Hello,

We supply ready-built camera craft to college media courses and flying clubs. We'd like you to design a 3.5 inch FPV quadcopter for our catalogue, about 100 a year. It is a mid-priced product: cost matters, but it has to fly and film properly.

Ready to fly, with battery, it must weigh under 250 g, so that it stays in the lightest legal class. With propellers fitted it has to lie in our case tray, 240 × 210 mm. We want 5.3 N of full thrust from each rotor.

It must take parts that we already stock:
- a camera 20 mm wide, 16 g, with M2 side threads 16 mm apart
- a video transmitter 33.5 mm square and 13 mm high, 16 g, with M2 threads on a 25.5 mm square
- a four-cell 15.2 V, 650 mAh pack, about 60 × 29 × 22 mm and 65 g, with an XT30 plug good for 30 A steady

The pilot should be able to set the camera anywhere from 20 to 30 degrees upward. The camera has its own motion sensor, so rotor vibration must be kept from it. The craft also needs satellite positioning, so that a lost one can be found.

Students crash. A drop on its nose from 1 m on to grass shouldn't damage the camera. When one corner breaks, the pilot should be able to replace it in the field with hand tools, without disturbing the other three, and we want to stock few kinds of spare. Teachers must be able to connect a computer by USB-C to change settings without opening the craft.

It flies outdoors in dry weather, from grass and dusty ground.

Kind regards

The designer's answer:

## What 250 g leaves

The pack, camera and transmitter take 65 + 16 + 16 = 97 g, so everything else has 153 g. I set the flying mass at 248.74 g. That is 2.44 N, or 0.61 N a rotor in a hover.

The load cases are:
- full thrust, 5.3 N upward at each rotor axis
- a 1 m drop on the nose, 0.249 kg × 9.81 × 1 m = 2.4 J
- rotor vibration up to 45,000 rpm, which is 750 Hz

## Fitting four rotors round a camera

The rotors stand 98 mm apart fore and aft and 126 mm across. Blade tips come to 63 − 44.4 = 18.6 mm from the centreline, and the camera's mounting reaches 13 mm at blade height. The swept outline is about 187 × 215 mm.

| Choice | Taken | Alternative | Why it loses |
|---|---|---|---|
| Rotor plan | 98 × 126 mm | square, same 160 mm diagonal | tips reach 12.0 mm from the centreline and strike the camera mounting |
| | | square, 126 × 126 mm | 215 mm long; the tray has 210 |
| Corners | four separate, identical arms | one-piece X plate | one broken corner scraps the plate and strips the craft |
| Battery | on top | underneath | feet must grow from 3 mm to over 22 mm, and the pack hits the ground first |
| Electronics | one board for flight and motor control | two boards stacked | plugs on the first end 12.1 mm above its mounting plate; a second board with plugs ends at 20 mm, in a 15 mm gap |
| Frame sheet | phenolic laminate | carbon-fibre laminate | dearer, conducts beside a bare board and screens the antennas |

The last choice is the closest. Carbon is several times stiffer and could be thinner. The same outlines can be cut from it if flight tests ask for that.

## Arms that come out one at a time

The arms lie between a bottom plate and an X-shaped middle plate. Each is held by one M3 screw, 24.5 mm from the centre. A single screw would let the arm swing, so a central key puts a 4 mm finger into a fork in each root. Two dowels locate the key and the middle plate on the bottom plate.

The arm is 3 mm thick and 12 mm wide at the root. Its weakest section is at the screw hole: 5.3 N × 55.3 mm = 293 N mm on 8.8 × 3²/6 = 13.2 mm³ gives 22 MPa. The hole's edge about doubles that, to 44 MPa. The laminate bears about 100 MPa.

Stiffness is the weaker side. With 7 GPa, a mean width of 10 mm and the root taken as rigid, the tip rises 5.3 × 50.3³/(3 × 7000 × 22.5) = 1.4 mm at full thrust. With 13.6 g of motor and propeller on it, the arm rings near 80 Hz. The flight controller's filters must cope with that.

## Thrust against motor and supply

I take bought 1505 outrunners, 4000 rpm per volt, driving the propellers directly. They give 20 mN m rated and 35 mN m peak. A hover needs about 5 mN m, so there is four times that in continuous use.

Torque rises in step with thrust, so 5.3 N would need about 43 mN m. The peak of 35 supports about 4.3 N. The arms are sized for the full 5.3 N, but the motors probably fall short of it.

At rated torque the four motors draw 4 × 8.3 A × 0.7 duty = 23 A from the pack, within the plug's 30 A. All four peaks come to 58 A. The firmware allows that for one second only, then holds 30 A.

## A camera that tilts and doesn't shake

The camera hangs between two side plates in soft TPU inserts. The upper M2 screw is the pivot. The lower one runs in a curved slot of 6 degrees each way about a 25 degree setting. At both ends the lens hood clears the cross standoffs by about 0.5 mm.

The side plates stand in slots in the bottom and top plates. Their shoulders are drawn 0.04 mm over the 20 mm standoffs, for the top plate to clamp them. Routing can vary by more than that, so each shoulder has to be gauged against its standoffs and fitted to them. I estimate up to 150 N on a tab in a hard nose landing. Each tab's end face is 1.5 × 2 = 3 mm², so it bears 50 MPa. The slots' corner reliefs are cut into their long sides, because reliefs in the ends would remove that face.

## Feet, nose and tail

Printed bumpers at chin and tail hold the bottom plate 3 mm off the ground. The lowest screw heads, inside the tail bumper, reach 1.2 + 1.65 = 2.85 mm below the plate. Aluminium spacers carry the screws' clamp through the plastic. The chin bumpers also hold the control antenna, and a printed mount at the tail holds two video antennas.

## Materials and processes for a hundred sets

No die or mould pays back at this volume.

| Pieces | Material | Process | What it asks of the shape |
|---|---|---|---|
| Bottom, middle, top and camera plates | 2 mm phenolic laminate | routed | rounded inside corners, relieved tab slots |
| Arms, key | 3 mm phenolic laminate | routed from one sheet | equal thickness, so the middle plate bears on all five |
| Standoffs | aluminium 6061-T6 | turned, tapped, anodised | 5 mm bar |
| Camera inserts | TPU | routed from 3 mm sheet | flat, stepped form |
| Bumpers, tail mount, satellite receiver holder | PETG | filament printed | a flat side for the bed |
| Control board | FR4, eight layers | etched, reflowed | four grommet holes |
| Battery pad | foam | cut from sheet | rounded rectangle |

Motors, propellers, receivers, antennas, capacitor, grommets, strap and screws are bought.

## Wires out of the blades

Three wires a motor lie along each arm under cloth tape, then arch into the board's edge. The battery leads are tied to a post on one of the board's screws, so a pull on the plug goes into the frame. A 470 µF capacitor at the front takes the surges of braking.

## Building and mending it

1. Lay key and arms on the bottom plate. Add the middle plate with its board, and drive five screws from below.
2. Fit tail bumper, standoffs, motors, capacitor and receiver. Solder the wires.
3. Fit the transmitter and the tail mount with its antennas.
4. Build the camera cage apart, seat it, and push in seven plugs from above.
5. Close the top plate with six screws. Nothing is wired to it.
6. Check the motors' directions, then fit propellers, pad, pack and strap.

To change an arm, cut its tape, take out four motor screws and one arm screw, and slide it out. The rear right arm also carries a tied-on antenna.

## Check against the brief

| Target | Verdict |
|---|---|
| Under 250 g | Missed on paper, by at least 3 g. The budget is 248.74 g, but the pieces add up to an estimated 246 g and the wires to 7 g, together 253 g. The wires are 0.8 m to the motors at 5 g/m, 0.1 m to the battery at 17 g/m and 1 g of thin leads. The screws are titanium, at a higher price: steel ones in the arms, motors, camera, transmitter and board would add another 5 g. Only the propellers' screws are steel, because they are driven most often. The control board is counted bare, so its copper, chips and USB socket will add to the 253 g, as will the fuse and the longer side plates. Where all this can come off has still to be worked out. Weigh the first craft |
| Tray 240 × 210 mm | Met: about 215 × 187 mm |
| 5.3 N a rotor | Probably missed, at about 4.3 N; to be tested. Reaching it takes a motor of 43 mN m peak and a control board that feeds it 43 × 8.3/20 = 18 A, where this one gives 15 A; both add grams. Question to the buyer: will 4.3 N do, in one-second bursts? The arms bear the full 5.3 N at about 44 MPa; the bottom plate, cut by windows round their roots, still needs a load test |
| Stocked camera, transmitter and pack | All three fit. The plug stays within 30 A steady only if the firmware holds that limit; to be tested |
| Tilt 20 to 30 degrees | Met: 19 to 31 |
| Vibration kept from the camera | To be tested |
| Satellite positioning | Receiver fitted above the camera. Whether it gets a fix beside the running camera and transmitter, and whether a lost craft's last position reaches the pilot, isn't shown; try both, and shield or move the receiver if the fix fails |
| 1 m nose drop | Missed at the highest tilt, where the lens hood can strike first; to be tested at the others. The front blades reach 12 mm ahead of the chin and touch first, and at the highest tilt the lens hood stands about 1.5 mm ahead of the side plates. Their front edges must come forward by more than that plus the inserts' give, which has to be measured, and the camera's 155 degree picture must be checked for them |
| Corner replaced in the field | Met for a broken arm, with one pattern for all four corners. Missed for a broken motor, whose wires are soldered to the board. Plugs in the motor wires would cure it, but add grams. Question to the buyer: may a motor wait for the soldering bench? |
| USB-C without opening | Not shown yet. A 13.4 × 7.5 mm window passes a 12.35 × 6.5 mm plug grip, but the rear left arm covers about 0.5 mm of one corner, and the upright socket under the board isn't in the model. Draw it, and move socket and window away from the arm if a grip would strike |
| Grass and dusty ground | To be tested. Motors and board are open, only the bearings have shields, and the blades turn about 20 mm above the ground |
| Mid-priced | Not costed; parts and labour for a hundred must be priced before release |

Weak spots that I accept:
- Phenolic arms flex more and break sooner than carbon ones.
- PETG bumpers pass on more shock than rubbery ones would.
- Blade tips pass only about 2 mm above the level of the transmitter's top.
Two that I don't accept:
- There is no fuse; pulling the XT30 is the isolator. A short after a crash can start a fire, so the plus lead needs a fuse at the plug that carries 30 A steadily and the one-second peak. Its type has still to be chosen from the makers' melting curves, and it needs room beside the pack and a way for a pull on the plug to bypass it. The model below doesn't have the fuse, the longer side plates, the USB-C socket, the stronger motors with their board or the motor plugs; the fuse, the side plates, the socket, the price, the weight, the heat measurement and the buyer's two answers hold up its release.
- The board's chips may reach an estimated 138 °C in still air, against a limit of 125 °C. A sensor beside each motor's chips makes the firmware cut motor current from 100 °C, at the cost of thrust. That leaves 25 °C for the chips being hotter than their sensor. Both must be measured in the rotors' wash, and the setting lowered if the difference is larger.

design.py (build123d, millimetres) builds the pieces and their assembly, and ends with product, the parts list, where each made piece names the folder of its shop programs. Its other words: bodies: what moves as one, the first standing still; joins: how the copies of a body hold; joints: a tree, each at 0 in the pose drawn; holds_by: the pair that keeps a setting, or hand, or load; flexible: thin and springy; stops: copies that meet at the end of a range; cables: drawn only; order: each copy with the way it comes from, and how far; show: about six seconds of the product at work; in_place: wound, tied or threaded where it sits; yearly: how many are made in a year; spec: the ratings, loads, sizes and flows of such a product; aside: pushed off its place meanwhile; drives: what moves each axis; balances: it walks, flies, swims or balances. Part 1 of 2:

FILE: design.py
"""The nose points to -x, the left side is -y."""

import math

from build123d import *


# ---- Layers of the frame
PLATE_T = 2
ARM_T = 3
STANDOFF_L = 20
STANDOFF_D = 5
STANDOFF_THREAD = 8  # tapped depth at each end
STANDOFF_BORE = 2.5  # tap drill of M3
STANDOFF_CHAMFER = 0.2
SKID_H = 3  # the bumpers stand this far below the bottom plate
ARM_Z = SKID_H + PLATE_T
MIDDLE_Z = ARM_Z + ARM_T
DECK_Z = MIDDLE_Z + PLATE_T
TOP_Z = ARM_Z + STANDOFF_L
ROOF_Z = TOP_Z + PLATE_T
EDGE_BREAK = 0.4
M2_CLEAR = 2.2
M3_CLEAR = 3.2
M2_SINK = 4.6  # countersink for ISO 10642 M2
M3_SINK = 6.8  # countersink for ISO 10642 M3
M2_SUNK_HEAD = 4.48
M3_SUNK_HEAD = 6.72
PRESS_NUT_HOLE = 4.2  # the M3 press nut's knurl bites into it
SLOT_PLAY = 0.1  # in all across key fingers, a side in pockets
TAB_PLAY = 0.05  # a side, along and across the camera plates' tabs
DOGBONE_R = 0.8  # relief in the corners of tabs and slots

# ---- Rotor axes
MOTOR_X = 49
MOTOR_Y = 63
ARM_REACH = math.hypot(MOTOR_X, MOTOR_Y)
ARM_ANGLE = math.degrees(math.atan2(MOTOR_Y, MOTOR_X))
# name: (sign of x, sign of y, spin seen from above: 1 is anticlockwise, angle of the first blade)
ROTORS = {"front left": (-1, -1, -1, 78), "front right": (-1, 1, 1, 255), "rear right": (1, 1, -1, 78), "rear left": (1, -1, 1, 259)}

# ---- Hole patterns
FRONT_POST = (-32, 6.5)
MIDDLE_POST = (22, 14)
REAR_POST = (65, 9)
POSTS = [(x, side * y) for x, y in (FRONT_POST, MIDDLE_POST, REAR_POST) for side in (-1, 1)]
STACK_PITCH = 25.5  # 25.5 x 25.5 M2 flight controller and video unit pattern
SMALL_PITCH = 20  # 20 x 20 M2 pattern
BAY_X = 42  # middle of the rear bay
ARM_SCREW_R = 24.5
MOTOR_PCD = 12  # 4 x M2 on 12
MOTOR_PCD_SMALL = 9  # the slots also take 4 x M2 on 9

# ---- Arm and key. Outlines are corners (x, y, radius) of the half at +y.
ARM_ROOT_R = 8
KEY_FINGER_W = 4
KEY_FINGER_R = 12
DOWELS = [(side * 5.5, 0) for side in (-1, 1)]  # they clock the key and the middle plate to the bottom plate
DOWEL = (2, 6)  # ISO 2338
DOWEL_PRESS_D = 1.95  # in the key
DOWEL_SLIP_D = 2.05  # in the two plates
ARM_HALF_ROOT = 6
ARM_HALF_NECK = 4
ARM_HALF_PAD = 8
ARM_TAPER_FROM = 28
ARM_NECK_AT = ARM_REACH - 14
ARM_HALF = [(ARM_ROOT_R, ARM_HALF_ROOT, 1), (ARM_TAPER_FROM, ARM_HALF_ROOT, 20), (ARM_NECK_AT, ARM_HALF_NECK, 10), (ARM_REACH - 6, ARM_HALF_PAD, 5),
            (ARM_REACH + 9, ARM_HALF_PAD - 0.5, 3), (ARM_REACH + 18, 0, 3.5)]
ARM_WINDOW = [(ARM_REACH + 6, 0, 1.2), (ARM_REACH + 9, 4.3, 1.2), (ARM_REACH + 13.5, 0, 1.2)]
SHAFT_RELIEF_D = 4.5

# ---- Plates
BOTTOM_TAIL = [(56, 17, 3), (69.5, 11, 4), (71, 0, 10)]
BOTTOM_HALF = [(-62, 0, 20), (-60.5, 14.5, 1.5), (-19.5, 14.5, 1.5), (-21.5, 21.5, 3), (-14, 26.5, 3), (-5.5, 17, 2), (0, 22.5, 3), (5.5, 17, 2), (14, 26.5, 3),
               (21, 21.5, 3), (23, 18, 2), (30.5, 17, 3), (33.5, 13.5, 2), (50, 13.5, 2), *BOTTOM_TAIL]
BOTTOM_WINDOWS = [  # in pairs
    [(-48, 6.5, 1), (-42.5, 1.2, 1), (-33, 1.2, 1), (-40.5, 10, 1)], [(-28, 1.5, 1), (-19.5, 10.5, 1), (-28, 10.5, 1)],
    [(-24.5, 1.2, 1), (-5.5, 1.2, 1), (-16.5, 9, 1)], [(0, 6, 1), (3.5, 11.5, 1), (0, 15.5, 1), (-3.5, 11.5, 1)],
    [(25, 1.2, 1), (37, 1.2, 1), (28, 5.5, 3), (25, 4.5, 1)],
    [(35, 7.5, 1), (42, 1.2, 1), (58, 1.2, 1), (62, 5, 1), (59, 7.5, 1)]]
USB_WINDOW = (7.5, 13.4, 2)  # long, wide, corner: it passes the 12.35 x 6.5 grip of a USB-C plug
BOTTOM_MID_WINDOWS = [[(-56, 0, 0), (-56, 7, 1), (-52.5, 8, 1), (-44.5, 0, 1)], [(61, 0, 1), (66, 4.5, 1), (68.5, 0, 1)]]
MIDDLE_HALF_W = 5.5
MIDDLE_REACH = ARM_SCREW_R + 5
MIDDLE_WAIST_R = 7
TOP_HALF = [(-34, 0, 1.5), (-40, 6, 1), (-40, 14.5, 1.5), (-23, 14.5, 1.5), (-20.5, 12, 1.5), (-8, 12, 1.5), (-4.5, 14.5, 2), (-1, 12, 1.5), (14.5, 12, 2),
            (19, 18.5, 3), (25, 18.5, 3), (29.5, 12, 2), (58, 12, 10), (66.5, 14, 4), (71, 9, 3.5), (67.5, 4.5, 3), (58, 0, 1.5)]
TOP_SLOTS = [(-21.5, -8), (-5.5, 15.5), (27, 46)]  # strap slots, from and to in x
TOP_SLOT_Y = 7.5
TOP_SLOT_W = 3
TOP_WINDOW = [(48.5, 5.5, 1), (53, 1.5, 1), (60.5, 6, 1), (56, 9.5, 1)]
TIE_HOLES = [(20, -7.5), (20, 7.5), (-26, 0)]

# ---- Camera cage. (u, v): u along the line of sight, v up, from the middle of the camera.
CAGE_X = -56.5
CAGE_Z = 20
CAGE_TILT = 25
UPPER_BAR = (13, 16)
LOWER_BAR = (11, -16)
CAGE_RIM = 3.5  # plate round each cross standoff
CAGE_TOP_V = UPPER_BAR[1] + CAGE_RIM
TOP_FRONT_X = TOP_HALF[1][0]
CAGE_BACK_X = TOP_FRONT_X - SLOT_PLAY
LOWER_TAB = (-51, -46)
UPPER_TAB = (-29, -24.5)
NOSE_HOOK_X = -58  # the plate hooks into a notch in the nose
CAGE_NIP = 0.04  # the shoulder stands this much over the standoffs, so that the top plate clamps the cage
CAGE_FOOT_X = -31  # the foot reaches back under the shoulder
CAGE_WAIST = [(UPPER_TAB[1], TOP_Z - 4.5, 1), (-42.5, ARM_Z + 10, 3), (-42.5, ARM_Z + 4, 3), (CAGE_FOOT_X, ARM_Z + 2, 1), (CAGE_FOOT_X, ARM_Z, 0.5)]
LUG_NOTCH = (3.6, 1.5)  # long and deep, at the front of the shoulder
INSERT_FACE = [(7, 13.5, 1), (-6.5, 13.5, 1), (-6.5, -7.5, 1), (-4, -10.5, 1), (7, -10.5, 1)]
INSERT_PLUG = [(5.8, 12.3, 1.2), (-5.3, 12.3, 1.2), (-5.3, -7.5, 1.2), (-3.5, -10.2, 1.2), (5.8, -10.2, 1.2)]
INSERT_T = 3
INSERT_FLANGE_T = 1.2
INSERT_GRIP = 0.1  # the soft plug is this much larger a side than its window
INSERT_Y = STANDOFF_L / 2 + INSERT_T  # outer face; the plug is 0.2 shorter than the plate is thick, so the screws nip the flange
CAMERA_SCREW_PITCH = 16  # M2 side screws of the camera
TILT_RANGE = 6  # each way from the cage's angle
CAMERA_W = 20
CAMERA_BODY = (-9, 4, 20)  # back, front, height
CAMERA_LENS_D = 23.3
CAMERA_NOSE_U = 14.5
CAMERA_BACK_U = -11
CAMERA_THREAD = 3  # depth
PRINT_PLAY = 0.15  # a side, where a printed part slides on
LEAD_IN = 0.4

# ---- Chin bumpers and T antenna, as (x, z)
CHIN_OUTLINE = [(-81, 11, 1), (-81.5, 4.5, 1), (-75.5, 1, 1), (-68, 0, 3), (-63, 0, 2), (-63, 9.5, 2), (-66.5, 13, 2), (-74.5, 14.5, 1)]
CHIN_NOSE_X = -73.5  # the solid nose ends here
CHIN_CHEEK_T = 2.6
CHIN_CHAMFER = 0.6
CHIN_INNER_Y = 7.2
SPACER = (4.5, 1.2)  # diameter and length; it carries a screw's clamp through the seat of a bumper
SPACER_HOLE_D = SPACER[0] + SLOT_PLAY
T_ANTENNA_AT = (-76.6, 6.8)  # its hub lies against the lower cage standoff
T_ANTENNA_L = 55
T_ANTENNA_D = 1.5
T_ANTENNA_TIP = (2.9, 7)  # diameter, length
T_ANTENNA_HUB = (3.6, 14)

# ---- Satellite receiver and its holder
GPS_U = 0.5
GPS_BOARD = (12, 16, 1)
GPS_PATCH = (10, 3.2)
GPS_SHIELD = (9, 11, 1.4)
HOLDER_SKIN = 1.2
HOLDER_FLOOR_V = 14.6
HOLDER_RING_W = 4.5
GPS_SLEEVE = (4, 7)  # diameter and length of the blue sleeve on its lead
GPS_SLEEVE_AT = (-27, 15.5, 23)  # its front end

# ---- Tail
SLEEVE_D = 7.6
SLEEVE_BORE = STANDOFF_D - 0.1  # the slit sleeves spring over the standoffs and grip them
SLEEVE_SLIT = (0.8, 60)  # width, and degrees inward from straight ahead; it lets the stiff sleeve grip like a soft one
TAIL_WALL = (65.6, 72.5, 75)  # in x: front, back at the foot, back under the tubes
TAIL_POCKET = [(-4.5, 1.6, 1), (4.5, 1.6, 1), (4.5, 14.5, 1), (0, 18, 1), (-4.5, 14.5, 1)]  # (y, height)
ANTENNA_ROOT = (70, 2, 19.5)
ANTENNA_LEAN = 28  # backward
ANTENNA_SPLAY = 22  # outward
ANTENNA_TUBE = (9.6, 6.2, 17.5)  # diameter at the root and at the tip, length
ANTENNA_STEM_D = 3
GRIP = (4.5, 12)  # diameter and length of the silicone liner that gives the stiff tube the grip of a soft one
GRIP_BORE = 4.2  # squeezes the liner's wall by a fifth
ANTENNA_FOOT = 1  # the stem begins this far up the tube
ANTENNA_L = 42.5
ANTENNA_CAP = (13, 14.5)  # diameter, length
CAP_FLUTES = 4
TAIL_BUMPER_X = 59
TAIL_BUMPER_WALL = 2
TAIL_BUMPER_H = 7
HEAD_POCKET_D = 6.2  # for ISO 7380 M3

# ---- Video unit
VIDEO_SIZE = (33.5, 13)
VIDEO_THREAD = 5  # depth
VIDEO_FLANGES = (1.2, 1.9)  # its grommets below and above the bottom plate, free
VIDEO_SQUEEZES = (0.15, 0.2)
VIDEO_Z = ARM_Z + VIDEO_FLANGES[1] - VIDEO_SQUEEZES[1]
VIDEO_TOP = VIDEO_Z + VIDEO_SIZE[1]  # under the plane of the blades
VIDEO_USB = (6, 8.5)  # x from its middle and height, on the right side
# Its sockets are sunk in the top face, at (x, y) from the middle, and are plugged from above before the top plate goes on
POWER_PORT = (-3, 5.75)
CAMERA_PORT = (-11, -6)
ANTENNA_PORTS = [(11.5, side * 10) for side in (-1, 1)]
PORT_DEPTH = 1

# ---- Plugs
SH_PITCH = 1  # JST SH, top entry
SH_SOCKET = (2.9, 4.25)  # thick, high; it is two pitches wider than its poles
SH_NOSE = (1.7, 3)  # thick, long
SH_MATED_H = 6.3
SH_HEAD_H = SH_MATED_H - SH_SOCKET[1]
PLUG_GRIP = 0.015  # a side, on every plug
CAMERA_PLUG = (5, 10, 2)
UFL_D = 2  # the socket's ring
UFL_CAP = (3, 1.6)  # diameter, and height over the case
UFL_TAIL = 3.5  # from the middle of the plug to the end of its crimp
UFL_WAY_PLAY = 0.2  # a side, where the plug is fed through the tail mount
UFL_WAY_LEAN = 8  # forward from the tube's axis, past the ledge that the stem stands on

# ---- Control board
BOARD_HALF = [(-21.5, 0, 0), (-21.5, 15, 2), (-14.5, 22, 2), (12.5, 22, 2), (17.5, 17, 2), (17.5, 12, 1), (21.5, 10.5, 1), (21.5, 0, 0)]
BOARD_T = 1.6
GROMMET_HOLE_D = 3
GROMMET_D = 4.4
GROMMET_FLANGES = (3, 1.6)  # below and above the board, free
GROMMET_SQUEEZES = (0.4, 0.2)  # an eighth of each
BOARD_SCREW_Z = MIDDLE_Z + (M2_SINK - M2_SUNK_HEAD) / 2
M2_NUT_H = 1.6
LOCK_NUT_H = 2.2
BOARD_Z = DECK_Z + M2_NUT_H + GROMMET_FLANGES[0] - GROMMET_SQUEEZES[0]
BOARD_TOP = BOARD_Z + BOARD_T
LOCK_NUT_Z = BOARD_TOP + GROMMET_FLANGES[1] - GROMMET_SQUEEZES[1]
PHASE_PITCH = 3.9
PHASE_Y = 20.4
PHASE_HOLE_D = 1.1
BATTERY_HOLES = {-1: (-18.5, -13.2), 1: (-15.6, -16.9)}  # plus and minus
BATTERY_HOLE_D = 2
CAPACITOR_HOLE_X = -19.5
CAPACITOR_HOLE_D = 0.9
RECEIVER_SOCKET = (-13.5, 0)  # across the board
GPS_SOCKET = (-13.5, 7)  # along the board
VIDEO_SOCKET = (17.5, POWER_PORT[1])
USB_SOCKET = (18.25, -4.25)  # upright USB-C under the board, reached through the bottom plate

# ---- Cable ties
TIE = (2.5, 1)  # wide, thick
TIE_HEAD = (3.5, 4.5, 4)  # along the tail, wide, high
TIE_POST_L = 7  # a nylon post takes the place of the front left lock nut
LEAD_TIE_Z = 22
LEADS_AT_TIE = {-1: (-16.3, -14.4), 1: (-13.4, -16.6)}  # plus and minus lie against the post
LEAD_KNEE_Z = BOARD_TOP + 2.7  # they stand upright in their holes, and lean from here
WHIP_TIE_R = 62.5  # along the rear right arm
WHIP_FROM = 14
SHRINK_T = 0.25

# ---- Capacitor and receiver
CAPACITOR = (10, 16)
CAPACITOR_X = FRONT_POST[0] + math.sqrt(((CAPACITOR[0] + STANDOFF_D) / 2) ** 2 - FRONT_POST[1] ** 2)
CAPACITOR_LEAD_PITCH = 5
RECEIVER = (3, 13, 18)
RECEIVER_X = FRONT_POST[0] - (STANDOFF_D + RECEIVER[0]) / 2
BAND_T = 0.3
BAND_H = 10
BAND_Z = ARM_Z + 4

# ---- Motor 1505, z from the top of the arm
MOTOR_BASE = (16, 2.2)
MOTOR_TUBE_D = 6.4
BEARING = (2, 5, 2.5)
BEARING_ZS = (1, 6.7)
STATOR = (15, 5)
STATOR_Z = 4
TEETH = 9
POLES = 12
TOOTH_W = 1.4
COIL_T = 0.8
AIR_GAP = 0.2
MAGNET_T = 1
BELL_D = 19.4
BELL_Z = 2.6
BELL_RIM_Z = 10.4
BELL_BOSS_D = 8.4
BELL_BOSS_Z = 9.7
PROP_Z = 12.3
SPOKE_W = 1
SPOKE_PAIRS = 4
SPOKE_SPREAD = 17
CLIP_T = 0.4

# ---- Propeller 3.5 x 2.5 x 3
PROP_HUB = (9.6, 4.5)
PROP_BORE = 1.5  # T-mount: 1.5 bore and two M2 screws 5 apart
PROP_SCREW_PITCH = 5
PROP_SCREW_ANGLE = 17
BLADES = 3
# radius, chord, blade angle, lead of the chord's middle, thickness
BLADE = [(3.6, 4.6, 36, 0, 1.9), (7, 7.4, 37, 0.2, 1.4), (12, 10, 35, 0.4, 1.1), (18, 10.8, 30, 0.5, 1), (26, 9.8, 23, 0.5, 0.85),
         (34, 7.8, 18, 0.3, 0.7), (41, 5.6, 15, 0, 0.55), (44.4, 3.8, 14, -0.2, 0.45)]

# ---- Battery, strap, plugs and wires
PAD = (60, 21, 2)
PAD_X = 2
BATTERY = (59.5, 29, 21.5)
BATTERY_X = 2.5
BATTERY_Z = ROOF_Z + PAD[2]
BATTERY_R = 2.5
STRAP_W = 20
STRAP_T = 1.2
STRAP_X = 3
LEAD_D = 2.8  # 16 AWG silicone
WIRE_D = 1.6  # 22 AWG silicone
BALANCE_D = 1.3  # 26 AWG silicone
SIGNAL_D = 0.7  # 30 AWG
COAX_D = 1.1
WHIP_D = 0.8
WHIP_L = 31
CAMERA_LEAD_D = 1.8
GENTLEST_BEND = 6  # radius of a wire's bend, in diameters
XT30 = (10.2, 5.2)  # XT30U housing, wide and thick
XT30_PITCH = 5
XT30_PLUG_L = 11.5
XT30_CUP_L = 2  # solder cups
LEAD_SLEEVE = (3.8, 10)  # heat-shrink over each cup: diameter, length
XT30_SOCKET_L = (6, 6)  # grip, nose
PLUG_AT = (20, -BATTERY[1] / 2 - XT30[1] / 2, 38)
SOCKET_AT = (49, -12, 68)
SOCKET_LEAN = 17
SOCKET_TWIST = 35
BALANCE_PLUG = (7.7, 15, 4)  # JST XH, five poles
BALANCE_PITCH = 2.5
BALANCE_AT = (57, 1)
BALANCE_TWIST = -30
TAPE_SPAN = (37, 58)  # along the arm
WIRE_SLEEVE_SPAN = (66, 71)  # heat-shrink where the wires leave the motor
TAPE_T = 0.3

UP = (Align.CENTER, Align.CENTER, Align.MIN)
DOWN = (Align.CENTER, Align.CENTER, Align.MAX)


def outline(corners):
    """A face through corners (x, y, radius), each rounded by its radius."""
    points, arcs = [Vector(x, y) for x, y, _ in corners], []
    for k, (p, corner) in enumerate(zip(points, corners)):
        a, b = (points[k - 1] - p).normalized(), (points[(k + 1) % len(points)] - p).normalized()
        half, r = math.radians(a.get_angle(b)) / 2, corner[2]
        if half < math.radians(89.9):
            arcs.append((p + a * r / math.tan(half), p + (a + b).normalized() * r * (1 / math.sin(half) - 1), p + b * r / math.tan(half)))
    edges = []
    for (start, middle, end), following in zip(arcs, arcs[1:] + arcs[:1]):
        if (end - start).length > 1e-6:
            edges.append(Edge.make_three_point_arc(start, middle, end))
        edges.append(Edge.make_line(end, following[0]))
    face = Face(Wire(edges))
    return face if face.normal_at().Z > 0 else -face


def flipped(corners):
    return [(x, -y, r) for x, y, r in reversed(corners)]


def both_halves(half):
    return half + flipped([c for c in half if c[1]])


def square(pitch, x=0):
    return [(x + a * pitch / 2, b * pitch / 2) for a in (-1, 1) for b in (-1, 1)]


def polar(r, degrees):
    return r * math.cos(math.radians(degrees)), r * math.sin(math.radians(degrees))


def sight(u, v):
    """A place in the cage as (x, z) from the middle of the camera."""
    c, s = polar(1, CAGE_TILT)
    return -u * c + v * s, u * s + v * c


def from_cage(corners):
    """Corners given in the product's (x, z), from the middle of the camera."""
    return [(x - CAGE_X, z - CAGE_Z, r) for x, z, r in corners]


def dogbone(x, y, way_x):
    """Middle of the relief in an inside corner at x, y that is open toward way_x. It is a T-bone: the face that bears fore and aft stays whole."""
    return x + way_x * DOGBONE_R, y


def tab_slots(x0, x1):
    """The two slots for the camera plates' tabs, with reliefs in their corners."""
    long, wide = x1 - x0 + 2 * TAB_PLAY, PLATE_T + 2 * TAB_PLAY
    with BuildSketch(mode=Mode.PRIVATE) as slots:
        with Locations(*[((x0 + x1) / 2, side * (STANDOFF_L + PLATE_T) / 2) for side in (-1, 1)]):
            Rectangle(long, wide)
            with Locations(*[dogbone(a * long / 2, b * wide / 2, -a) for a in (-1, 1) for b in (-1, 1)]):
                Circle(DOGBONE_R)
    return slots.sketch


ARM_ANGLES = [math.degrees(math.atan2(sy * MOTOR_Y, sx * MOTOR_X)) for sx, sy, _, _ in ROTORS.values()]
ARM_SCREWS = [(0, 0)] + [polar(ARM_SCREW_R, a) for a in ARM_ANGLES]
TIE_POST, *LOCK_NUTS = square(STACK_PITCH)
MOTOR_SCREW_ANGLES = (45, 135, 225, 315)
ARM_OUTLINE = both_halves([(KEY_FINGER_R + SLOT_PLAY, 0, 0), (KEY_FINGER_R + SLOT_PLAY, (KEY_FINGER_W + SLOT_PLAY) / 2, 1.5),
                           (ARM_ROOT_R, (KEY_FINGER_W + SLOT_PLAY) / 2, 1.2), *ARM_HALF])


def make_bottom_plate():
    with BuildPart() as plate:
        extrude(outline(both_halves(BOTTOM_HALF)), PLATE_T)
        chamfer(plate.faces().sort_by(Axis.Z)[-1].edges(), EDGE_BREAK)
        with BuildSketch():
            for window in BOTTOM_WINDOWS:
                add([outline(window), outline(flipped(window))])
            for window in BOTTOM_MID_WINDOWS:
                add(outline(both_halves(window)))
            with Locations(USB_SOCKET):
                RectangleRounded(*USB_WINDOW)
            add([tab_slots(*LOWER_TAB), tab_slots(NOSE_HOOK_X - 6, NOSE_HOOK_X)])
            with Locations(*POSTS, *ARM_SCREWS):
                Circle(M3_CLEAR / 2)
            with Locations(*square(STACK_PITCH), *square(SMALL_PITCH, BAY_X), *[polar(STACK_PITCH / math.sqrt(2), a) for a in (90, 270)]):
                Circle(M2_CLEAR / 2)
            with Locations(*square(STACK_PITCH, BAY_X)):
                Circle(GROMMET_HOLE_D / 2)
            with Locations(*DOWELS):
                Circle(DOWEL_SLIP_D / 2)
        extrude(amount=PLATE_T, mode=Mode.SUBTRACT)
    return plate.part


def make_arm():
    """Along x from the middle of the frame. One arm fits all four corners, and slides out once its one screw is drawn."""
    with BuildPart() as arm:
        extrude(outline(ARM_OUTLINE), ARM_T)
        chamfer(arm.faces().sort_by(Axis.Z)[-1].edges(), EDGE_BREAK)
        with BuildSketch():
            add(outline(both_halves(ARM_WINDOW)))
            with Locations((ARM_SCREW_R, 0)):
                Circle(M3_CLEAR / 2)
            with Locations((ARM_REACH, 0)):
                Circle(SHAFT_RELIEF_D / 2)
                with PolarLocations((MOTOR_PCD + MOTOR_PCD_SMALL) / 4, 4, MOTOR_SCREW_ANGLES[0]):
                    SlotCenterToCenter((MOTOR_PCD - MOTOR_PCD_SMALL) / 2, M2_CLEAR)
        extrude(amount=ARM_T, mode=Mode.SUBTRACT)
    return arm.part


def key_outline():
    """A rhombus that the four roots butt against, with a finger in the fork of each"""
    flank, half = ARM_ROOT_R - SLOT_PLAY / 2, KEY_FINGER_W / 2
    c, s = polar(1, ARM_ANGLE)
    finger = [(r * c - w * s, r * s + w * c, radius) for r, w, radius in ((flank, -half, 1.1), (KEY_FINGER_R, -half, 1.6), (KEY_FINGER_R, half, 1.6), (flank, half, 1.1))]
    quarter = [(flank / c, 0, 1.5), *finger]
    return outline(both_halves([*quarter, (0, flank / s, 1.5), *[(-x, y, r) for x, y, r in reversed(quarter)]]))


def make_arm_key():
    """Cut from the same sheet as its four arms, so that the middle plate bears on all five."""
    with BuildPart() as key:
        extrude(key_outline(), ARM_T)
        chamfer(key.faces().sort_by(Axis.Z)[-1].edges(), EDGE_BREAK)
        Hole(M3_CLEAR / 2)
        with Locations(*DOWELS):
            Hole(DOWEL_PRESS_D / 2)
    return key.part


def middle_outline():
    with BuildSketch(mode=Mode.PRIVATE) as cross:
        for angle in (ARM_ANGLE, -ARM_ANGLE):
            RectangleRounded(2 * MIDDLE_REACH, 2 * MIDDLE_HALF_W, MIDDLE_HALF_W - 1, rotation=angle)
        fillet(cross.vertices().sort_by_distance((0, 0, 0))[:4], MIDDLE_WAIST_R)
    return cross.face()


def make_middle_plate():
    """The X that clamps the arm roots and carries the board screws. Its countersinks face the arms"""
    with BuildPart() as plate:
        extrude(middle_outline(), PLATE_T)
        chamfer(plate.faces().sort_by(Axis.Z)[-1].edges(), EDGE_BREAK)
        with Locations(*ARM_SCREWS):
            Hole(PRESS_NUT_HOLE / 2)
        with Locations(*DOWELS):
            Hole(DOWEL_SLIP_D / 2)
        with Locations(*[Location((x, y, 0), (180, 0, 0)) for x, y in square(STACK_PITCH)]):
            CounterSinkHole(M2_CLEAR / 2, M2_SINK / 2, counter_sink_angle=90)
    return plate.part


def make_top_plate():
    with BuildPart() as plate:
        extrude(outline(both_halves(TOP_HALF)), PLATE_T)
        chamfer(plate.faces().sort_by(Axis.Z)[-1].edges(), EDGE_BREAK)
        with BuildSketch():
            for x0, x1 in TOP_SLOTS:
                with Locations(*[((x0 + x1) / 2, side * TOP_SLOT_Y) for side in (-1, 1)]):
                    RectangleRounded(x1 - x0, TOP_SLOT_W, 1)
            add([outline(TOP_WINDOW), outline(flipped(TOP_WINDOW)), tab_slots(*UPPER_TAB)])
            with Locations(*TIE_HOLES):
                Circle(M2_CLEAR / 2)
        extrude(amount=PLATE_T, mode=Mode.SUBTRACT)
        with Locations(*[(x, y, PLATE_T) for x, y in POSTS]):
            CounterSinkHole(M3_CLEAR / 2, M3_SINK / 2, counter_sink_angle=90)
    return plate.part


def cage_outline(grow=0.0):
    """The camera plate's outline from the middle of the camera; grow makes its two nose corners and the edges between them larger."""
    rim, upper, lower = CAGE_RIM + grow, Vector(*sight(*UPPER_BAR)), Vector(*sight(*LOWER_BAR))
    back_u = (CAGE_TOP_V * polar(1, CAGE_TILT)[1] - (CAGE_BACK_X - CAGE_X)) / polar(1, CAGE_TILT)[0]
    heel = Vector(NOSE_HOOK_X - 5 - CAGE_X, SKID_H - CAGE_Z)
    front = (upper - lower).normalized().rotate(Axis.Z, 90)
    under = (heel - lower).normalized().rotate(Axis.Z, -math.degrees(math.acos(CAGE_RIM / (heel - lower).length)))
    corner = lambda centre, a, b: centre + (a + b) * rim / (1 + a.dot(b))
    nose_top, nose_bottom = corner(upper, front, Vector(*sight(0, 1))), corner(lower, front, under)
    heel += under * grow
    shoulder, notch_x, notch_z = TOP_Z + CAGE_NIP, CAGE_BACK_X + LUG_NOTCH[0], TOP_Z - LUG_NOTCH[1]
    return [(nose_top.X, nose_top.Y, rim), (*sight(back_u, CAGE_TOP_V), 2),
            *from_cage([(CAGE_BACK_X, notch_z, 1), (notch_x, notch_z, 1), (notch_x, shoulder, 0.3), (UPPER_TAB[0], shoulder, 0), (UPPER_TAB[0], ROOF_Z, 0.5),
                        (UPPER_TAB[1], ROOF_Z, 0.5), *CAGE_WAIST,
                        (LOWER_TAB[1], ARM_Z, 0), (LOWER_TAB[1], SKID_H, 0.5), (LOWER_TAB[0], SKID_H, 0.5), (LOWER_TAB[0], ARM_Z, 0),
                        (NOSE_HOOK_X, ARM_Z, 0), (NOSE_HOOK_X, SKID_H, 0.5)]),
            (heel.X, heel.Y, 1), (nose_bottom.X, nose_bottom.Y, rim)]


def make_camera_plate():
    """Drawn flat: y here is up in the product."""
    reliefs = [dogbone(UPPER_TAB[0], TOP_Z + CAGE_NIP, -1), dogbone(LOWER_TAB[1], ARM_Z, 1), dogbone(LOWER_TAB[0], ARM_Z, -1), dogbone(NOSE_HOOK_X, ARM_Z, 1)]
    with BuildPart() as plate:
        with BuildSketch():
            add(outline(cage_outline()))
            add(outline([(*sight(u, v), r) for u, v, r in INSERT_PLUG]), mode=Mode.SUBTRACT)
            with Locations(*[(x - CAGE_X, z - CAGE_Z) for x, z in reliefs]):
                Circle(DOGBONE_R, mode=Mode.SUBTRACT)
            with Locations(sight(*UPPER_BAR), sight(*LOWER_BAR)):
                Circle(M3_CLEAR / 2, mode=Mode.SUBTRACT)
        extrude(amount=PLATE_T)
    return plate.part


# ================================================================ Turned part
def make_standoff():
    with BuildPart() as standoff:
        Cylinder(STANDOFF_D / 2, STANDOFF_L, align=UP)
        chamfer(standoff.edges().filter_by(GeomType.CIRCLE), STANDOFF_CHAMFER)
        Hole(STANDOFF_BORE / 2)
        for z in (STANDOFF_THREAD / 2, STANDOFF_L - STANDOFF_THREAD / 2):
            with Locations((0, 0, z)):
                Cylinder(3 / 2, STANDOFF_THREAD, mode=Mode.SUBTRACT)
    return standoff.part


# ================================================================ Soft inserts
def make_camera_insert_right():
    """Plug for the camera plate's window at its free size, flange down. x is backward along the line of sight, y is v."""
    with BuildPart() as insert:
        extrude(outline([(-u, v, r) for u, v, r in INSERT_FACE]), INSERT_FLANGE_T)
        with BuildSketch():
            add(outline([(-u, v, r) for u, v, r in INSERT_PLUG]))
            offset(amount=INSERT_GRIP)
        extrude(amount=INSERT_T)
        chamfer(insert.faces().sort_by(Axis.Z)[-1].edges(), LEAD_IN)
        with BuildSketch():
            with Locations((0, CAMERA_SCREW_PITCH / 2)):
                Circle(M2_CLEAR / 2)
            with BuildLine(mode=Mode.PRIVATE) as swing:  # the lower screw swings about the upper one
                CenterArc((0, CAMERA_SCREW_PITCH / 2), CAMERA_SCREW_PITCH, 270 - TILT_RANGE, 2 * TILT_RANGE)
            SlotArc(swing.wire(), M2_CLEAR)
        extrude(amount=INSERT_T, mode=Mode.SUBTRACT)
    return insert.part


def make_camera_insert_left():
    with BuildPart() as insert:
        add(mirror(make_camera_insert_right(), Plane.YZ, mode=Mode.PRIVATE))
    return insert.part


# ================================================================ Printed parts
def make_chin_bumper_right():
    """Outer face down, from the middle of the camera. The T antenna's tip goes through the screw hole, and its rod along the slit to its seat."""
    tall = STANDOFF_L / 2 + PLATE_T + CHIN_CHEEK_T - CHIN_INNER_Y
    bar, rod = sight(*LOWER_BAR), (T_ANTENNA_AT[0] - CAGE_X, T_ANTENNA_AT[1] - CAGE_Z)
    with BuildPart() as bumper:
        extrude(outline(from_cage(CHIN_OUTLINE)), tall)
        chamfer(bumper.edges().filter_by(Plane.XY), CHIN_CHAMFER)
        with BuildSketch(Plane.XY.offset(CHIN_CHEEK_T)):  # room for the camera plate's corner
            add(outline(cage_outline(SLOT_PLAY)))
            with Locations((CHIN_NOSE_X - CAGE_X, bar[1])):
                Rectangle(20, 20, align=(Align.MIN, Align.MIN))
        extrude(amount=tall, mode=Mode.SUBTRACT)
        with BuildSketch():
            with Locations(bar):
                Circle(SPACER_HOLE_D / 2)
            SlotCenterPoint(((bar[0] + rod[0]) / 2, (bar[1] + rod[1]) / 2), rod, T_ANTENNA_D + 2 * SLOT_PLAY)
        extrude(amount=tall, mode=Mode.SUBTRACT)
        with Locations(bar):
            Cylinder(HEAD_POCKET_D / 2, 2 * (CHIN_CHEEK_T - SPACER[1]), mode=Mode.SUBTRACT)
    return bumper.part


def make_chin_bumper_left():
    with BuildPart() as bumper:
        add(mirror(make_chin_bumper_right(), Plane.XY, mode=Mode.PRIVATE))
    return bumper.part


def make_gps_holder():
    """In the camera's frame: x is backward along the line of sight, z is v. Two rings go round the upper standoff.
    The ends of its lip lie in the notches of the camera plates, under the top plate, which lifts off freely."""
    c, s = polar(1, CAGE_TILT)
    tilted = lambda x, z, r: ((x - CAGE_X) * c - (z - CAGE_Z) * s, (x - CAGE_X) * s + (z - CAGE_Z) * c, r)
    wide, bar_x, back, seat = STANDOFF_L - 2 * PRINT_PLAY, -UPPER_BAR[0], TOP_FRONT_X - 2 * PRINT_PLAY, CAGE_TOP_V - HOLDER_SKIN
    lug_from, lug_to, lug_z = CAGE_BACK_X + PRINT_PLAY, CAGE_BACK_X + LUG_NOTCH[0] - PRINT_PLAY, TOP_Z - LUG_NOTCH[1]
    level = lambda x, v: ((x - CAGE_X - v * s) / c, v, 0)
    lip = [tilted(lug_to, TOP_Z, 0), tilted(lug_to, lug_z, 1)]
    profile = [(bar_x - CAGE_RIM + 2, CAGE_TOP_V, 0), (*level(back, CAGE_TOP_V)[:2], 1.5), tilted(back, TOP_Z, 0), *lip, tilted(back - 1.8, lug_z, 0.8), level(back - 1.8, HOLDER_FLOOR_V),
               (bar_x + CAGE_RIM + 1, HOLDER_FLOOR_V, 0), (bar_x + 2, UPPER_BAR[1] - CAGE_RIM, 2), (bar_x - CAGE_RIM, UPPER_BAR[1] - CAGE_RIM, 3.4), (bar_x - CAGE_RIM, CAGE_TOP_V - 2, 1)]
    with BuildPart() as holder:
        with BuildSketch(Plane.XZ):
            add(outline(profile))
            with Locations((bar_x, UPPER_BAR[1])):
                Circle(STANDOFF_D / 2 + SLOT_PLAY, mode=Mode.SUBTRACT)
        extrude(amount=wide / 2, both=True)
        with BuildSketch(Plane.XZ):  # the lugs
            add(outline([tilted(lug_from, TOP_Z, 0), *lip, tilted(lug_from, lug_z, 1)]))
        extrude(amount=wide / 2 + PLATE_T, both=True)
        chamfer(holder.edges().filter_by(GeomType.CIRCLE).filter_by(lambda e: e.is_closed), LEAD_IN / 2)
        with BuildSketch(Plane.XZ):  # open between the rings: the lens needs the room, and the standoff shows
            with Locations((bar_x + STANDOFF_D / 2 + 0.4, UPPER_BAR[1] + 0.5)):
                Rectangle(10, 10, align=(Align.MAX, Align.MAX))
            with Locations((bar_x, HOLDER_FLOOR_V)):
                Rectangle(10, 10, align=(Align.CENTER, Align.MAX))
            with Locations((bar_x - 1, UPPER_BAR[1])):
                Rectangle(10, 10, align=(Align.MAX, Align.CENTER))
        extrude(amount=wide / 2 - HOLDER_RING_W, both=True, mode=Mode.SUBTRACT)
        with Locations((-GPS_U, 0, seat)):
            Box(GPS_BOARD[0] + 2 * PRINT_PLAY, GPS_BOARD[1] + 2 * PRINT_PLAY, 5, align=DOWN, mode=Mode.SUBTRACT)
            Box(GPS_PATCH[0] + 2 * PRINT_PLAY, GPS_PATCH[0] + 2 * PRINT_PLAY, 5, mode=Mode.SUBTRACT)
    return holder.part


def antenna_plane(side):
    """At the root of a video antenna, with z along it."""
    up, out = polar(1, ANTENNA_SPLAY)
    way = Vector(up * polar(1, ANTENNA_LEAN)[1], side * out, up * polar(1, ANTENNA_LEAN)[0])
    return Plane((ANTENNA_ROOT[0], side * ANTENNA_ROOT[1], ANTENNA_ROOT[2]), x_dir=Vector(0, 1, 0).cross(way), z_dir=way)


def make_tail_mount():
    """Two sleeves for the rear standoffs, a wall between them, and a V of tubes for the antennas. Its origin is on the bottom plate between the standoffs."""
    x, y = REAR_POST
    shift = Vector(-x, 0, -ARM_Z)
    planes = [Plane(antenna_plane(side).origin + shift, antenna_plane(side).x_dir, antenna_plane(side).z_dir) for side in (-1, 1)]
    (front, foot, back), (root_d, tip_d, long) = [v - x for v in TAIL_WALL], ANTENNA_TUBE
    with BuildPart() as mount:
        with BuildSketch():
            with Locations((0, -y), (0, y)):
                Circle(SLEEVE_D / 2)
            add(outline(both_halves([(front, 0, 0), (front, y, 0), (SLEEVE_D / 2 - 0.5, y + 1, 0), (back, 4.5, 2), (back, 0, 0)])))
        extrude(amount=STANDOFF_L - 2 * SLOT_PLAY)
        with BuildSketch(Plane.XZ):  # the wall leans out from its foot to carry the tubes
            Polygon((foot, 0), (back + 1, 0), (back + 1, 13), (foot, 8), align=None)
        extrude(amount=y, both=True, mode=Mode.SUBTRACT)
        with Locations(*planes):
            Cone(root_d / 2, tip_d / 2, long, align=UP)
        for plane in planes:
            with Locations(plane.offset(long)):
                Hole(ANTENNA_STEM_D / 2 + PRINT_PLAY, long - ANTENNA_FOOT)
                CounterSinkHole(GRIP_BORE / 2, GRIP_BORE / 2 + LEAD_IN / 2, GRIP[1], 90)
            with BuildSketch(plane.offset(long - GRIP[1])):  # way for the antenna's plug, from the liner's seat into the pocket
                Rectangle(UFL_CAP[1] + PORT_DEPTH + 2 * UFL_WAY_PLAY, UFL_CAP[0] + 2 * UFL_WAY_PLAY)
            extrude(amount=long - GRIP[1], dir=-plane.z_dir.rotate(Axis((0, 0, 0), plane.y_dir), UFL_WAY_LEAN), mode=Mode.SUBTRACT)
        with BuildSketch(Plane.YZ):  # gabled pocket through which the coaxial leads come forward
            add(outline(TAIL_POCKET))
        extrude(amount=ANTENNA_ROOT[0] - x + 1.2, mode=Mode.SUBTRACT)
        with Locations(*[Location((0, side * y, 0), (180, 0, 0)) for side in (-1, 1)]):
            CounterSinkHole(SLEEVE_BORE / 2, STANDOFF_D / 2 + LEAD_IN, STANDOFF_L, 90)
        with Locations(*[Location((0, side * y, 0), side * SLEEVE_SLIT[1]) for side in (-1, 1)]):
            Box(SLEEVE_D / 2 + 0.2, SLEEVE_SLIT[0], STANDOFF_L, align=(Align.MAX, Align.CENTER, Align.MIN), mode=Mode.SUBTRACT)
    return mount.part


def make_tail_bumper():
    """A shoe round the bottom plate's tail, under the two rear screws."""
    tail = outline(both_halves([(TAIL_BUMPER_X - 12, 0, 0), (TAIL_BUMPER_X - 12, BOTTOM_TAIL[0][1], 0), *BOTTOM_TAIL]))
    with BuildPart() as bumper:
        with BuildSketch():
            add(tail)
            offset(amount=TAIL_BUMPER_WALL)
            with Locations((TAIL_BUMPER_X, 0)):
                Rectangle(30, 50, align=(Align.MAX, Align.CENTER), mode=Mode.SUBTRACT)
        extrude(amount=TAIL_BUMPER_H)
        with BuildSketch(Plane.XY.offset(SKID_H)):
            add(tail)
            offset(amount=PRINT_PLAY)
        extrude(amount=TAIL_BUMPER_H, mode=Mode.SUBTRACT)
        with Locations((TAIL_BUMPER_X, 0, ARM_Z)):  # the wall is lower in the middle, under the antenna mount
            Box(20, 2 * REAR_POST[1], TAIL_BUMPER_H, align=(Align.MIN, Align.CENTER, Align.MIN), mode=Mode.SUBTRACT)
        with Locations(*[Location((REAR_POST[0], side * REAR_POST[1], 0), (180, 0, 0)) for side in (-1, 1)]):
            CounterBoreHole(SPACER_HOLE_D / 2, HEAD_POCKET_D / 2, SKID_H - SPACER[1], depth=SKID_H)
    return bumper.part


# ================================================================ Pad and board
def make_battery_pad():
    with BuildPart() as pad:
        with BuildSketch():
            RectangleRounded(PAD[0], PAD[1], 3)
        extrude(amount=PAD[2])
    return pad.part


def phase_pads(sx, sy):
    """The three wire holes of the motor in that corner, from the middle of the board's side outward."""
    return [(sx * (k + 0.5) * PHASE_PITCH, sy * PHASE_Y) for k in range(3)]


def make_control_board():
    """Flight controller and four speed controllers on one board"""
    with BuildPart() as board:
        with BuildSketch():
            add(outline(both_halves(BOARD_HALF)))
            with Locations(*square(STACK_PITCH)):
                Circle(GROMMET_HOLE_D / 2, mode=Mode.SUBTRACT)
            with Locations(*[p for sx, sy, _, _ in ROTORS.values() for p in phase_pads(sx, sy)]):
                Circle(PHASE_HOLE_D / 2, mode=Mode.SUBTRACT)
            with Locations(*BATTERY_HOLES.values()):
                Circle(BATTERY_HOLE_D / 2, mode=Mode.SUBTRACT)
            with Locations(*[(CAPACITOR_HOLE_X, side * CAPACITOR_LEAD_PITCH / 2) for side in (-1, 1)]):
                Circle(CAPACITOR_HOLE_D / 2, mode=Mode.SUBTRACT)
        extrude(amount=BOARD_T)
    return board.part


# ================================================================ Motor, bought as one unit
MAGNET_R = STATOR[0] / 2 + AIR_GAP


def make_motor_base():
    """Four tapped lobes and the bearing tube. The wires leave toward -x."""
    top = BEARING_ZS[1] + BEARING[2]
    with BuildPart() as base:
        with BuildSketch():
            Circle(MOTOR_BASE[0] / 2)
            with PolarLocations(MOTOR_BASE[0] / 2, 4):
                Circle(3.2, mode=Mode.SUBTRACT)
            with PolarLocations(MOTOR_PCD / 2, 4, MOTOR_SCREW_ANGLES[0]):
                Circle(2 / 2, mode=Mode.SUBTRACT)
        extrude(amount=MOTOR_BASE[1])
        Cylinder(MOTOR_TUBE_D / 2 + 0.4, STATOR_Z, align=UP)
        Cylinder(MOTOR_TUBE_D / 2, top, align=UP)
        Hole(BEARING[1] / 2 - 0.4)
        Cylinder(BEARING[1] / 2, BEARING_ZS[0] + BEARING[2], align=UP, mode=Mode.SUBTRACT)
        with Locations((0, 0, BEARING_ZS[1])):
            Cylinder(BEARING[1] / 2, BEARING[2], align=UP, mode=Mode.SUBTRACT)
    return base.part


def make_motor_bearing():
    """Shielded 2 x 5 x 2.5"""
    with BuildPart() as bearing:
        Cylinder(BEARING[1] / 2, BEARING[2], align=UP)
        Hole(BEARING[0] / 2)
        for z in (-0.1, BEARING[2] - 0.1):
            with BuildSketch(Plane.XY.offset(z)):
                Circle(BEARING[1] / 2 - 0.4)
                Circle(BEARING[0] / 2 + 0.4, mode=Mode.SUBTRACT)
            extrude(amount=0.2, mode=Mode.SUBTRACT)
    return bearing.part


def make_motor_core():
    """The stack of 0.2 mm laminations"""
    with BuildPart() as core:
        with BuildSketch(Plane.XY.offset(STATOR_Z)):
            Circle(STATOR[0] / 2)
            Circle(STATOR[0] / 2 - 0.5, mode=Mode.SUBTRACT)
            with PolarLocations(STATOR[0] / 2, TEETH, 180 / TEETH):
                Rectangle(2, 1.2, mode=Mode.SUBTRACT)
            with PolarLocations(STATOR[0] / 2 - 0.2, TEETH):
                Rectangle(4, TOOTH_W, align=(Align.MAX, Align.CENTER))
            Circle(MOTOR_TUBE_D / 2 + 0.8)
            Circle(MOTOR_TUBE_D / 2, mode=Mode.SUBTRACT)
        extrude(amount=STATOR[1])
    return core.part


def make_motor_winding():
    """Nine coils, their links under the stack, and the three tails that the wires are soldered to."""
    inner, long, link_z = BELL_BOSS_D / 2 + 0.2, 2.4, STATOR_Z - COIL_T - 0.5
    with BuildPart() as winding:
        for k in range(TEETH):
            way = polar(1, 360 * k / TEETH)
            with BuildSketch(Plane((inner * way[0], inner * way[1], STATOR_Z + STATOR[1] / 2), x_dir=(-way[1], way[0], 0), z_dir=(*way, 0))):
                RectangleRounded(TOOTH_W + 2 * COIL_T, STATOR[1] + 2 * COIL_T, COIL_T + 0.2)
                Rectangle(TOOTH_W, STATOR[1], mode=Mode.SUBTRACT)
            extrude(amount=long)
        with BuildSketch(Plane.XY.offset(link_z)):
            Circle(inner + 1.9)
            Circle(inner + 0.5, mode=Mode.SUBTRACT)
        extrude(amount=0.7)
        with Locations(*[(-inner - 1.4, k * WIRE_D, 0.3) for k in (-1, 0, 1)]):
            Cylinder(0.4, link_z, align=UP)
    return winding.part


def make_motor_bell():
    """Steel ring under a cap of four twin spokes, with the boss that carries the propeller."""
    r, boss, ring = BELL_D / 2, BELL_BOSS_D / 2, MAGNET_R + MAGNET_T
    with BuildPart() as bell:
        with BuildSketch(Plane.XZ):
            Polygon((boss - 0.5, PROP_Z - 1.3), (r - 0.5, BELL_RIM_Z - 1), (r - 0.5, BELL_RIM_Z - 0.1), (boss - 0.5, PROP_Z - 0.1), align=None)
        revolve(axis=Axis.Z)
        with BuildSketch():
            for lean in (-SPOKE_SPREAD, SPOKE_SPREAD):
                with PolarLocations(r / 2 + 1, SPOKE_PAIRS, lean):
                    Rectangle(r - 2, SPOKE_W)
        extrude(amount=PROP_Z, mode=Mode.INTERSECT)
        with BuildSketch(Plane.XZ):
            Polygon((ring, BELL_Z), (r - 0.3, BELL_Z), (r, BELL_Z + 0.3), (r, BELL_RIM_Z - 0.4), (r - 0.4, BELL_RIM_Z), (ring, BELL_RIM_Z), align=None)
            Polygon((1, BEARING_ZS[1] + BEARING[2]), (1.4, BEARING_ZS[1] + BEARING[2]), (1.4, BELL_BOSS_Z), (boss, BELL_BOSS_Z), (boss, PROP_Z), (1, PROP_Z), align=None)
        revolve(axis=Axis.Z)
        with Locations(*[(side * PROP_SCREW_PITCH / 2, 0, BELL_BOSS_Z) for side in (-1, 1)]):
            Cylinder(2 / 2, PROP_Z, align=UP, mode=Mode.SUBTRACT)
    return bell.part


def make_motor_magnets():
    """Twelve arc magnets in their bed of resin"""
    with BuildPart() as magnets:
        with BuildSketch(Plane.XY.offset(STATOR_Z)):
            Circle(MAGNET_R + MAGNET_T)
            Circle(MAGNET_R, mode=Mode.SUBTRACT)
            with PolarLocations(MAGNET_R, POLES):
                Rectangle(2 * MAGNET_T - 0.5, 0.8, mode=Mode.SUBTRACT)
        extrude(amount=STATOR[1])
    return magnets.part


def make_motor_shaft():
    """Stepped to 1.5 for the propeller, with its retaining clip under the lower bearing."""
    with BuildPart() as shaft:
        Cylinder(BEARING[0] / 2, PROP_Z, align=UP)
        Cylinder(PROP_BORE / 2, PROP_Z + PROP_HUB[1] - 0.3, align=UP)
        with Locations((0, 0, BEARING_ZS[0] - 0.05)):
            Cylinder(1.6, CLIP_T, align=DOWN)
    return shaft.part

# ================================================================ Other bought units
def blade_section(r, chord, angle, lead, thick):
    """A cambered section across the blade at radius r; its leading edge is toward +y and high."""
    c, s = polar(1, angle)
    at = lambda f, h: Vector(r, lead + (0.5 - f) * chord * c - h * s, PROP_HUB[1] / 2 + (0.5 - f) * chord * s + h * c)
    camber = 0.035 * chord
    upper = [at(0, 0.1 - camber), at(0.12, 0.4 * thick - 0.45 * camber), at(0.38, 0.5 * thick), at(0.72, 0.32 * thick - 0.25 * camber), at(1, 0.1 - camber)]
    lower = [at(1, -0.1 - camber), at(0.72, -0.32 * thick - 0.25 * camber), at(0.38, -0.5 * thick), at(0.12, -0.4 * thick - 0.45 * camber), at(0, -0.1 - camber)]
    return Face(Wire([Edge.make_spline(upper), Edge.make_line(upper[-1], lower[0]), Edge.make_spline(lower), Edge.make_line(lower[-1], upper[0])]))


def make_propeller_ccw():
    """The two screw holes lie on x."""
    with BuildPart() as blade:
        loft([blade_section(*row) for row in BLADE])
    with BuildPart() as propeller:
        Cylinder(PROP_HUB[0] / 2, PROP_HUB[1], align=UP)
        with PolarLocations(0, BLADES, -PROP_SCREW_ANGLE):
            add(blade.part)
        Hole(PROP_BORE / 2)
        with Locations(*[(side * PROP_SCREW_PITCH / 2, 0) for side in (-1, 1)]):
            Hole(2.1 / 2)
    return propeller.part


def make_propeller_cw():
    with BuildPart() as propeller:
        add(mirror(make_propeller_ccw(), Plane.XZ, mode=Mode.PRIVATE))
    return propeller.part


def make_camera():
    """x is backward along the line of sight, z is v."""
    back, front, high = CAMERA_BODY
    wide = CAMERA_W - 0.6
    with BuildPart() as camera:
        with BuildSketch(Plane.YZ.offset(-front)):
            RectangleRounded(wide, high, 2)
        extrude(amount=front - back)
        chamfer(camera.faces().sort_by(Axis.X)[-1].edges(), 1.5)
        with BuildSketch(Plane.YZ.offset(-back)):
            RectangleRounded(12, 11, 2)
        extrude(amount=back - CAMERA_BACK_U)
        with BuildSketch(Plane.YZ.offset(-front)):
            Circle(8.5)
        extrude(amount=-4)
        with BuildSketch(Plane.YZ.offset(-CAMERA_NOSE_U)) as hood:
            Circle(CAMERA_LENS_D / 2)
            Rectangle(wide, CAMERA_LENS_D + 1, mode=Mode.INTERSECT)
            fillet(hood.vertices(), 5)
        extrude(amount=CAMERA_NOSE_U - front - 4)
        chamfer(camera.faces().sort_by(Axis.X)[0].edges(), 0.6)
        with BuildSketch(Plane.YZ.offset(-CAMERA_NOSE_U)):
            add(hood.sketch_local)
            offset(amount=-1.6)
        extrude(amount=1, mode=Mode.SUBTRACT)
        with BuildSketch(Plane.YZ.offset(1 - CAMERA_NOSE_U)):  # the ring that retains the glass
            Circle(7.5)
            Circle(6.4, mode=Mode.SUBTRACT)
        extrude(amount=-0.6)
        with BuildSketch(Plane.XY):  # the front glass
            with BuildLine():
                ThreePointArc((1 - CAMERA_NOSE_U, 6), (0.4 - CAMERA_NOSE_U, 3), (0.2 - CAMERA_NOSE_U, 0))
                Polyline((0.2 - CAMERA_NOSE_U, 0), (1 - CAMERA_NOSE_U, 0), (1 - CAMERA_NOSE_U, 6))
            make_face()
        revolve(axis=Axis.X)
        with BuildSketch(Plane.XZ):
            with Locations(*[(0, side * CAMERA_SCREW_PITCH / 2) for side in (-1, 1)]):
                Circle(1.8)
        extrude(amount=CAMERA_W / 2, both=True)
        with Locations(*[Location((0, side * CAMERA_W / 2, v * CAMERA_SCREW_PITCH / 2), (-90 * side, 0, 0)) for side in (-1, 1) for v in (-1, 1)]):
            Hole(2 / 2, CAMERA_THREAD)
    return camera.part


def sh_nose(poles, grow=0):
    """Section of a JST SH plug's nose, keyed by two cut corners; the poles lie along y."""
    t, w = SH_NOSE[0] / 2 + grow, (poles + 0.8) * SH_PITCH / 2 + grow
    return outline([(-t, -w, 0), (t - 0.5, -w, 0), (t, 0.5 - w, 0), (t, w - 0.5, 0), (t - 0.5, w, 0), (-t, w, 0)])


def make_sh_socket(poles):
    """Standing on the board"""
    with BuildPart() as socket:
        Box(SH_SOCKET[0], (poles + 2) * SH_PITCH, SH_SOCKET[1], align=UP)
        with BuildSketch(Plane.XY.offset(SH_SOCKET[1])):
            add(sh_nose(poles))
        extrude(amount=-SH_NOSE[1], mode=Mode.SUBTRACT)
    return socket.part


def make_sh_plug(poles):
    """Its shoulder lies on z = 0"""
    with BuildPart() as plug:
        extrude(sh_nose(poles, PLUG_GRIP), -SH_NOSE[1])
        chamfer(plug.faces().sort_by(Axis.Z)[0].edges(), 0.2)
        Box(SH_SOCKET[0], (poles + 2) * SH_PITCH, SH_HEAD_H, align=UP)
    return plug.part


def camera_plug_nose(grow=0):
    long, wide = CAMERA_PLUG[0] / 2 - 1 + grow, CAMERA_PLUG[1] / 2 - 1 + grow
    return outline([(-long, -wide, 0), (long, -wide, 0), (long, wide - 1, 0), (long - 1, wide, 0), (-long, wide, 0)])


def make_camera_plug():
    """The flat plug at the end of the camera's lead"""
    with BuildPart() as plug:
        Box(*CAMERA_PLUG, align=UP)
        chamfer(plug.faces().sort_by(Axis.Z)[-1].edges(), 0.3)
        extrude(camera_plug_nose(PLUG_GRIP), -PORT_DEPTH)
    return plug.part


def make_antenna_plug():
    """U.FL; its lead leaves toward -x"""
    d, high = UFL_CAP
    with BuildPart() as plug:
        Cylinder(d / 2, high, align=UP)
        Cylinder(d / 2, PORT_DEPTH, align=DOWN)
        Box(UFL_TAIL, high, high, align=(Align.MAX, Align.CENTER, Align.MIN))
        Cylinder(UFL_D / 2 - PLUG_GRIP, PORT_DEPTH, align=DOWN, mode=Mode.SUBTRACT)
    return plug.part


def make_video_unit():
    side, high = VIDEO_SIZE
    with BuildPart() as unit:
        with BuildSketch():
            RectangleRounded(side, side, 3)
        extrude(amount=high)
        chamfer(unit.edges().filter_by(Plane.XY), 1)
        with BuildSketch(Plane.XY.offset(high / 2 - 1)):  # seam of the case
            Rectangle(side + 2, side + 2)
            RectangleRounded(side - 0.8, side - 0.8, 2.6, mode=Mode.SUBTRACT)
        extrude(amount=0.3, both=True, mode=Mode.SUBTRACT)
        with BuildSketch(Plane.XZ.offset(-side / 2)):  # USB-C socket and card slot
            with Locations(VIDEO_USB):
                SlotOverall(8.4, 2.6)
            with Locations((-VIDEO_USB[0] - 1, VIDEO_USB[1])):
                Rectangle(11.5, 1.2)
        extrude(amount=6.5, mode=Mode.SUBTRACT)
        with BuildSketch(Plane.XY.offset(high)):  # six-pole JST SH socket
            with Locations(POWER_PORT):
                add(sh_nose(6))
        extrude(amount=-SH_NOSE[1], mode=Mode.SUBTRACT)
        with BuildSketch(Plane.XY.offset(high)):  # the camera's socket and two U.FL sockets
            with Locations(CAMERA_PORT):
                add(camera_plug_nose())
            with Locations(*ANTENNA_PORTS):
                Circle(UFL_CAP[0] / 2 + 0.5)
                Circle(UFL_D / 2, mode=Mode.SUBTRACT)
        extrude(amount=-PORT_DEPTH, mode=Mode.SUBTRACT)
        with Locations(*[Location((x, y, 0), (180, 0, 0)) for x, y in square(STACK_PITCH)]):
            Hole(2 / 2, VIDEO_THREAD)
    return unit.part


def make_video_antenna():
    d, long = ANTENNA_CAP
    stem, neck = ANTENNA_STEM_D / 2, ANTENNA_L - long
    with BuildPart() as antenna:
        with BuildSketch(Plane.XZ):
            add(outline([(0, ANTENNA_FOOT, 0), (stem, ANTENNA_FOOT, 0.4), (stem, neck - 2.5, 1), (3, neck - 0.8, 1), (d / 2, neck, 1.8), (d / 2 - 0.4, ANTENNA_L, 1),
                         (d / 2 - 2, ANTENNA_L, 0), (d / 2 - 2.4, ANTENNA_L - 1.2, 0), (0, ANTENNA_L - 1.2, 0)]))
        revolve(axis=Axis.Z)
        with BuildSketch(Plane.XY.offset(neck + 4)):
            with PolarLocations(d / 2, CAP_FLUTES, 20):
                Circle(0.9)
        extrude(amount=long, mode=Mode.SUBTRACT)
    return antenna.part


def make_antenna_liner():
    """At its free size"""
    with BuildPart() as liner:
        Cylinder(GRIP[0] / 2, GRIP[1], align=DOWN)
        Hole(ANTENNA_STEM_D / 2)
    return liner.part


def make_whip():
    """The dual receiver's second antenna, a quarter wave along z"""
    with BuildPart() as whip:
        Cylinder(WHIP_D / 2, WHIP_L, align=UP)
    return whip.part


def make_whip_sleeve():
    """Adhesive-lined, shrunk over the whip and the tie's tail, along z"""
    with BuildPart() as sleeve:
        with BuildSketch():
            with Locations((0, SHRINK_T)):
                RectangleRounded(TIE[0] + 2 * SHRINK_T, TIE[1] + 2 * SHRINK_T, SHRINK_T, align=(Align.CENTER, Align.MAX))
            with Locations((0, WHIP_D / 2)):
                Circle(WHIP_D / 2 + SHRINK_T)
                Circle(WHIP_D / 2 + 0.03, mode=Mode.SUBTRACT)
            Rectangle(*TIE, align=(Align.CENTER, Align.MAX), mode=Mode.SUBTRACT)
        extrude(amount=WHIP_L)
    return sleeve.part


def make_whip_tie():
    """Drawn tight round the arm and its wires, in the arm's coordinates. Its uncut tail stands off toward -y and carries the whip"""
    with BuildPart() as tie:
        with BuildSketch(Plane.YZ.offset(WHIP_TIE_R)):
            add(arm_wrap(WHIP_TIE_R - TIE[0] / 2, TIE[1]))
            with Locations((0, -TIE[1])):
                Rectangle(WHIP_FROM + WHIP_L + 1, TIE[1], align=(Align.MAX, Align.MIN))
            add(arm_wrap(WHIP_TIE_R - TIE[0] / 2, 0), mode=Mode.SUBTRACT)
        extrude(amount=TIE[0] / 2, both=True)
        with Locations((WHIP_TIE_R, -ARM_HALF_NECK - TIE[1], 0)):
            Box(TIE_HEAD[1], TIE_HEAD[0], TIE_HEAD[2], align=(Align.CENTER, Align.MAX, Align.CENTER))
    return tie.part


def make_t_antenna():
    """Along z."""
    with BuildPart() as antenna:
        Cylinder(T_ANTENNA_D / 2, T_ANTENNA_L - 2)
        for (d, long), z in ((T_ANTENNA_HUB, 0), *[(T_ANTENNA_TIP, side * (T_ANTENNA_L - T_ANTENNA_TIP[1]) / 2) for side in (-1, 1)]):
            with BuildSketch(Plane.XZ):
                add(outline([(0, z - long / 2, 0), (d / 2, z - long / 2, 1.1), (d / 2, z + long / 2, 1.1), (0, z + long / 2, 0)]))
            revolve(axis=Axis.Z)
        Cylinder(T_ANTENNA_HUB[0] / 2 + 0.3, 4)
    return antenna.part
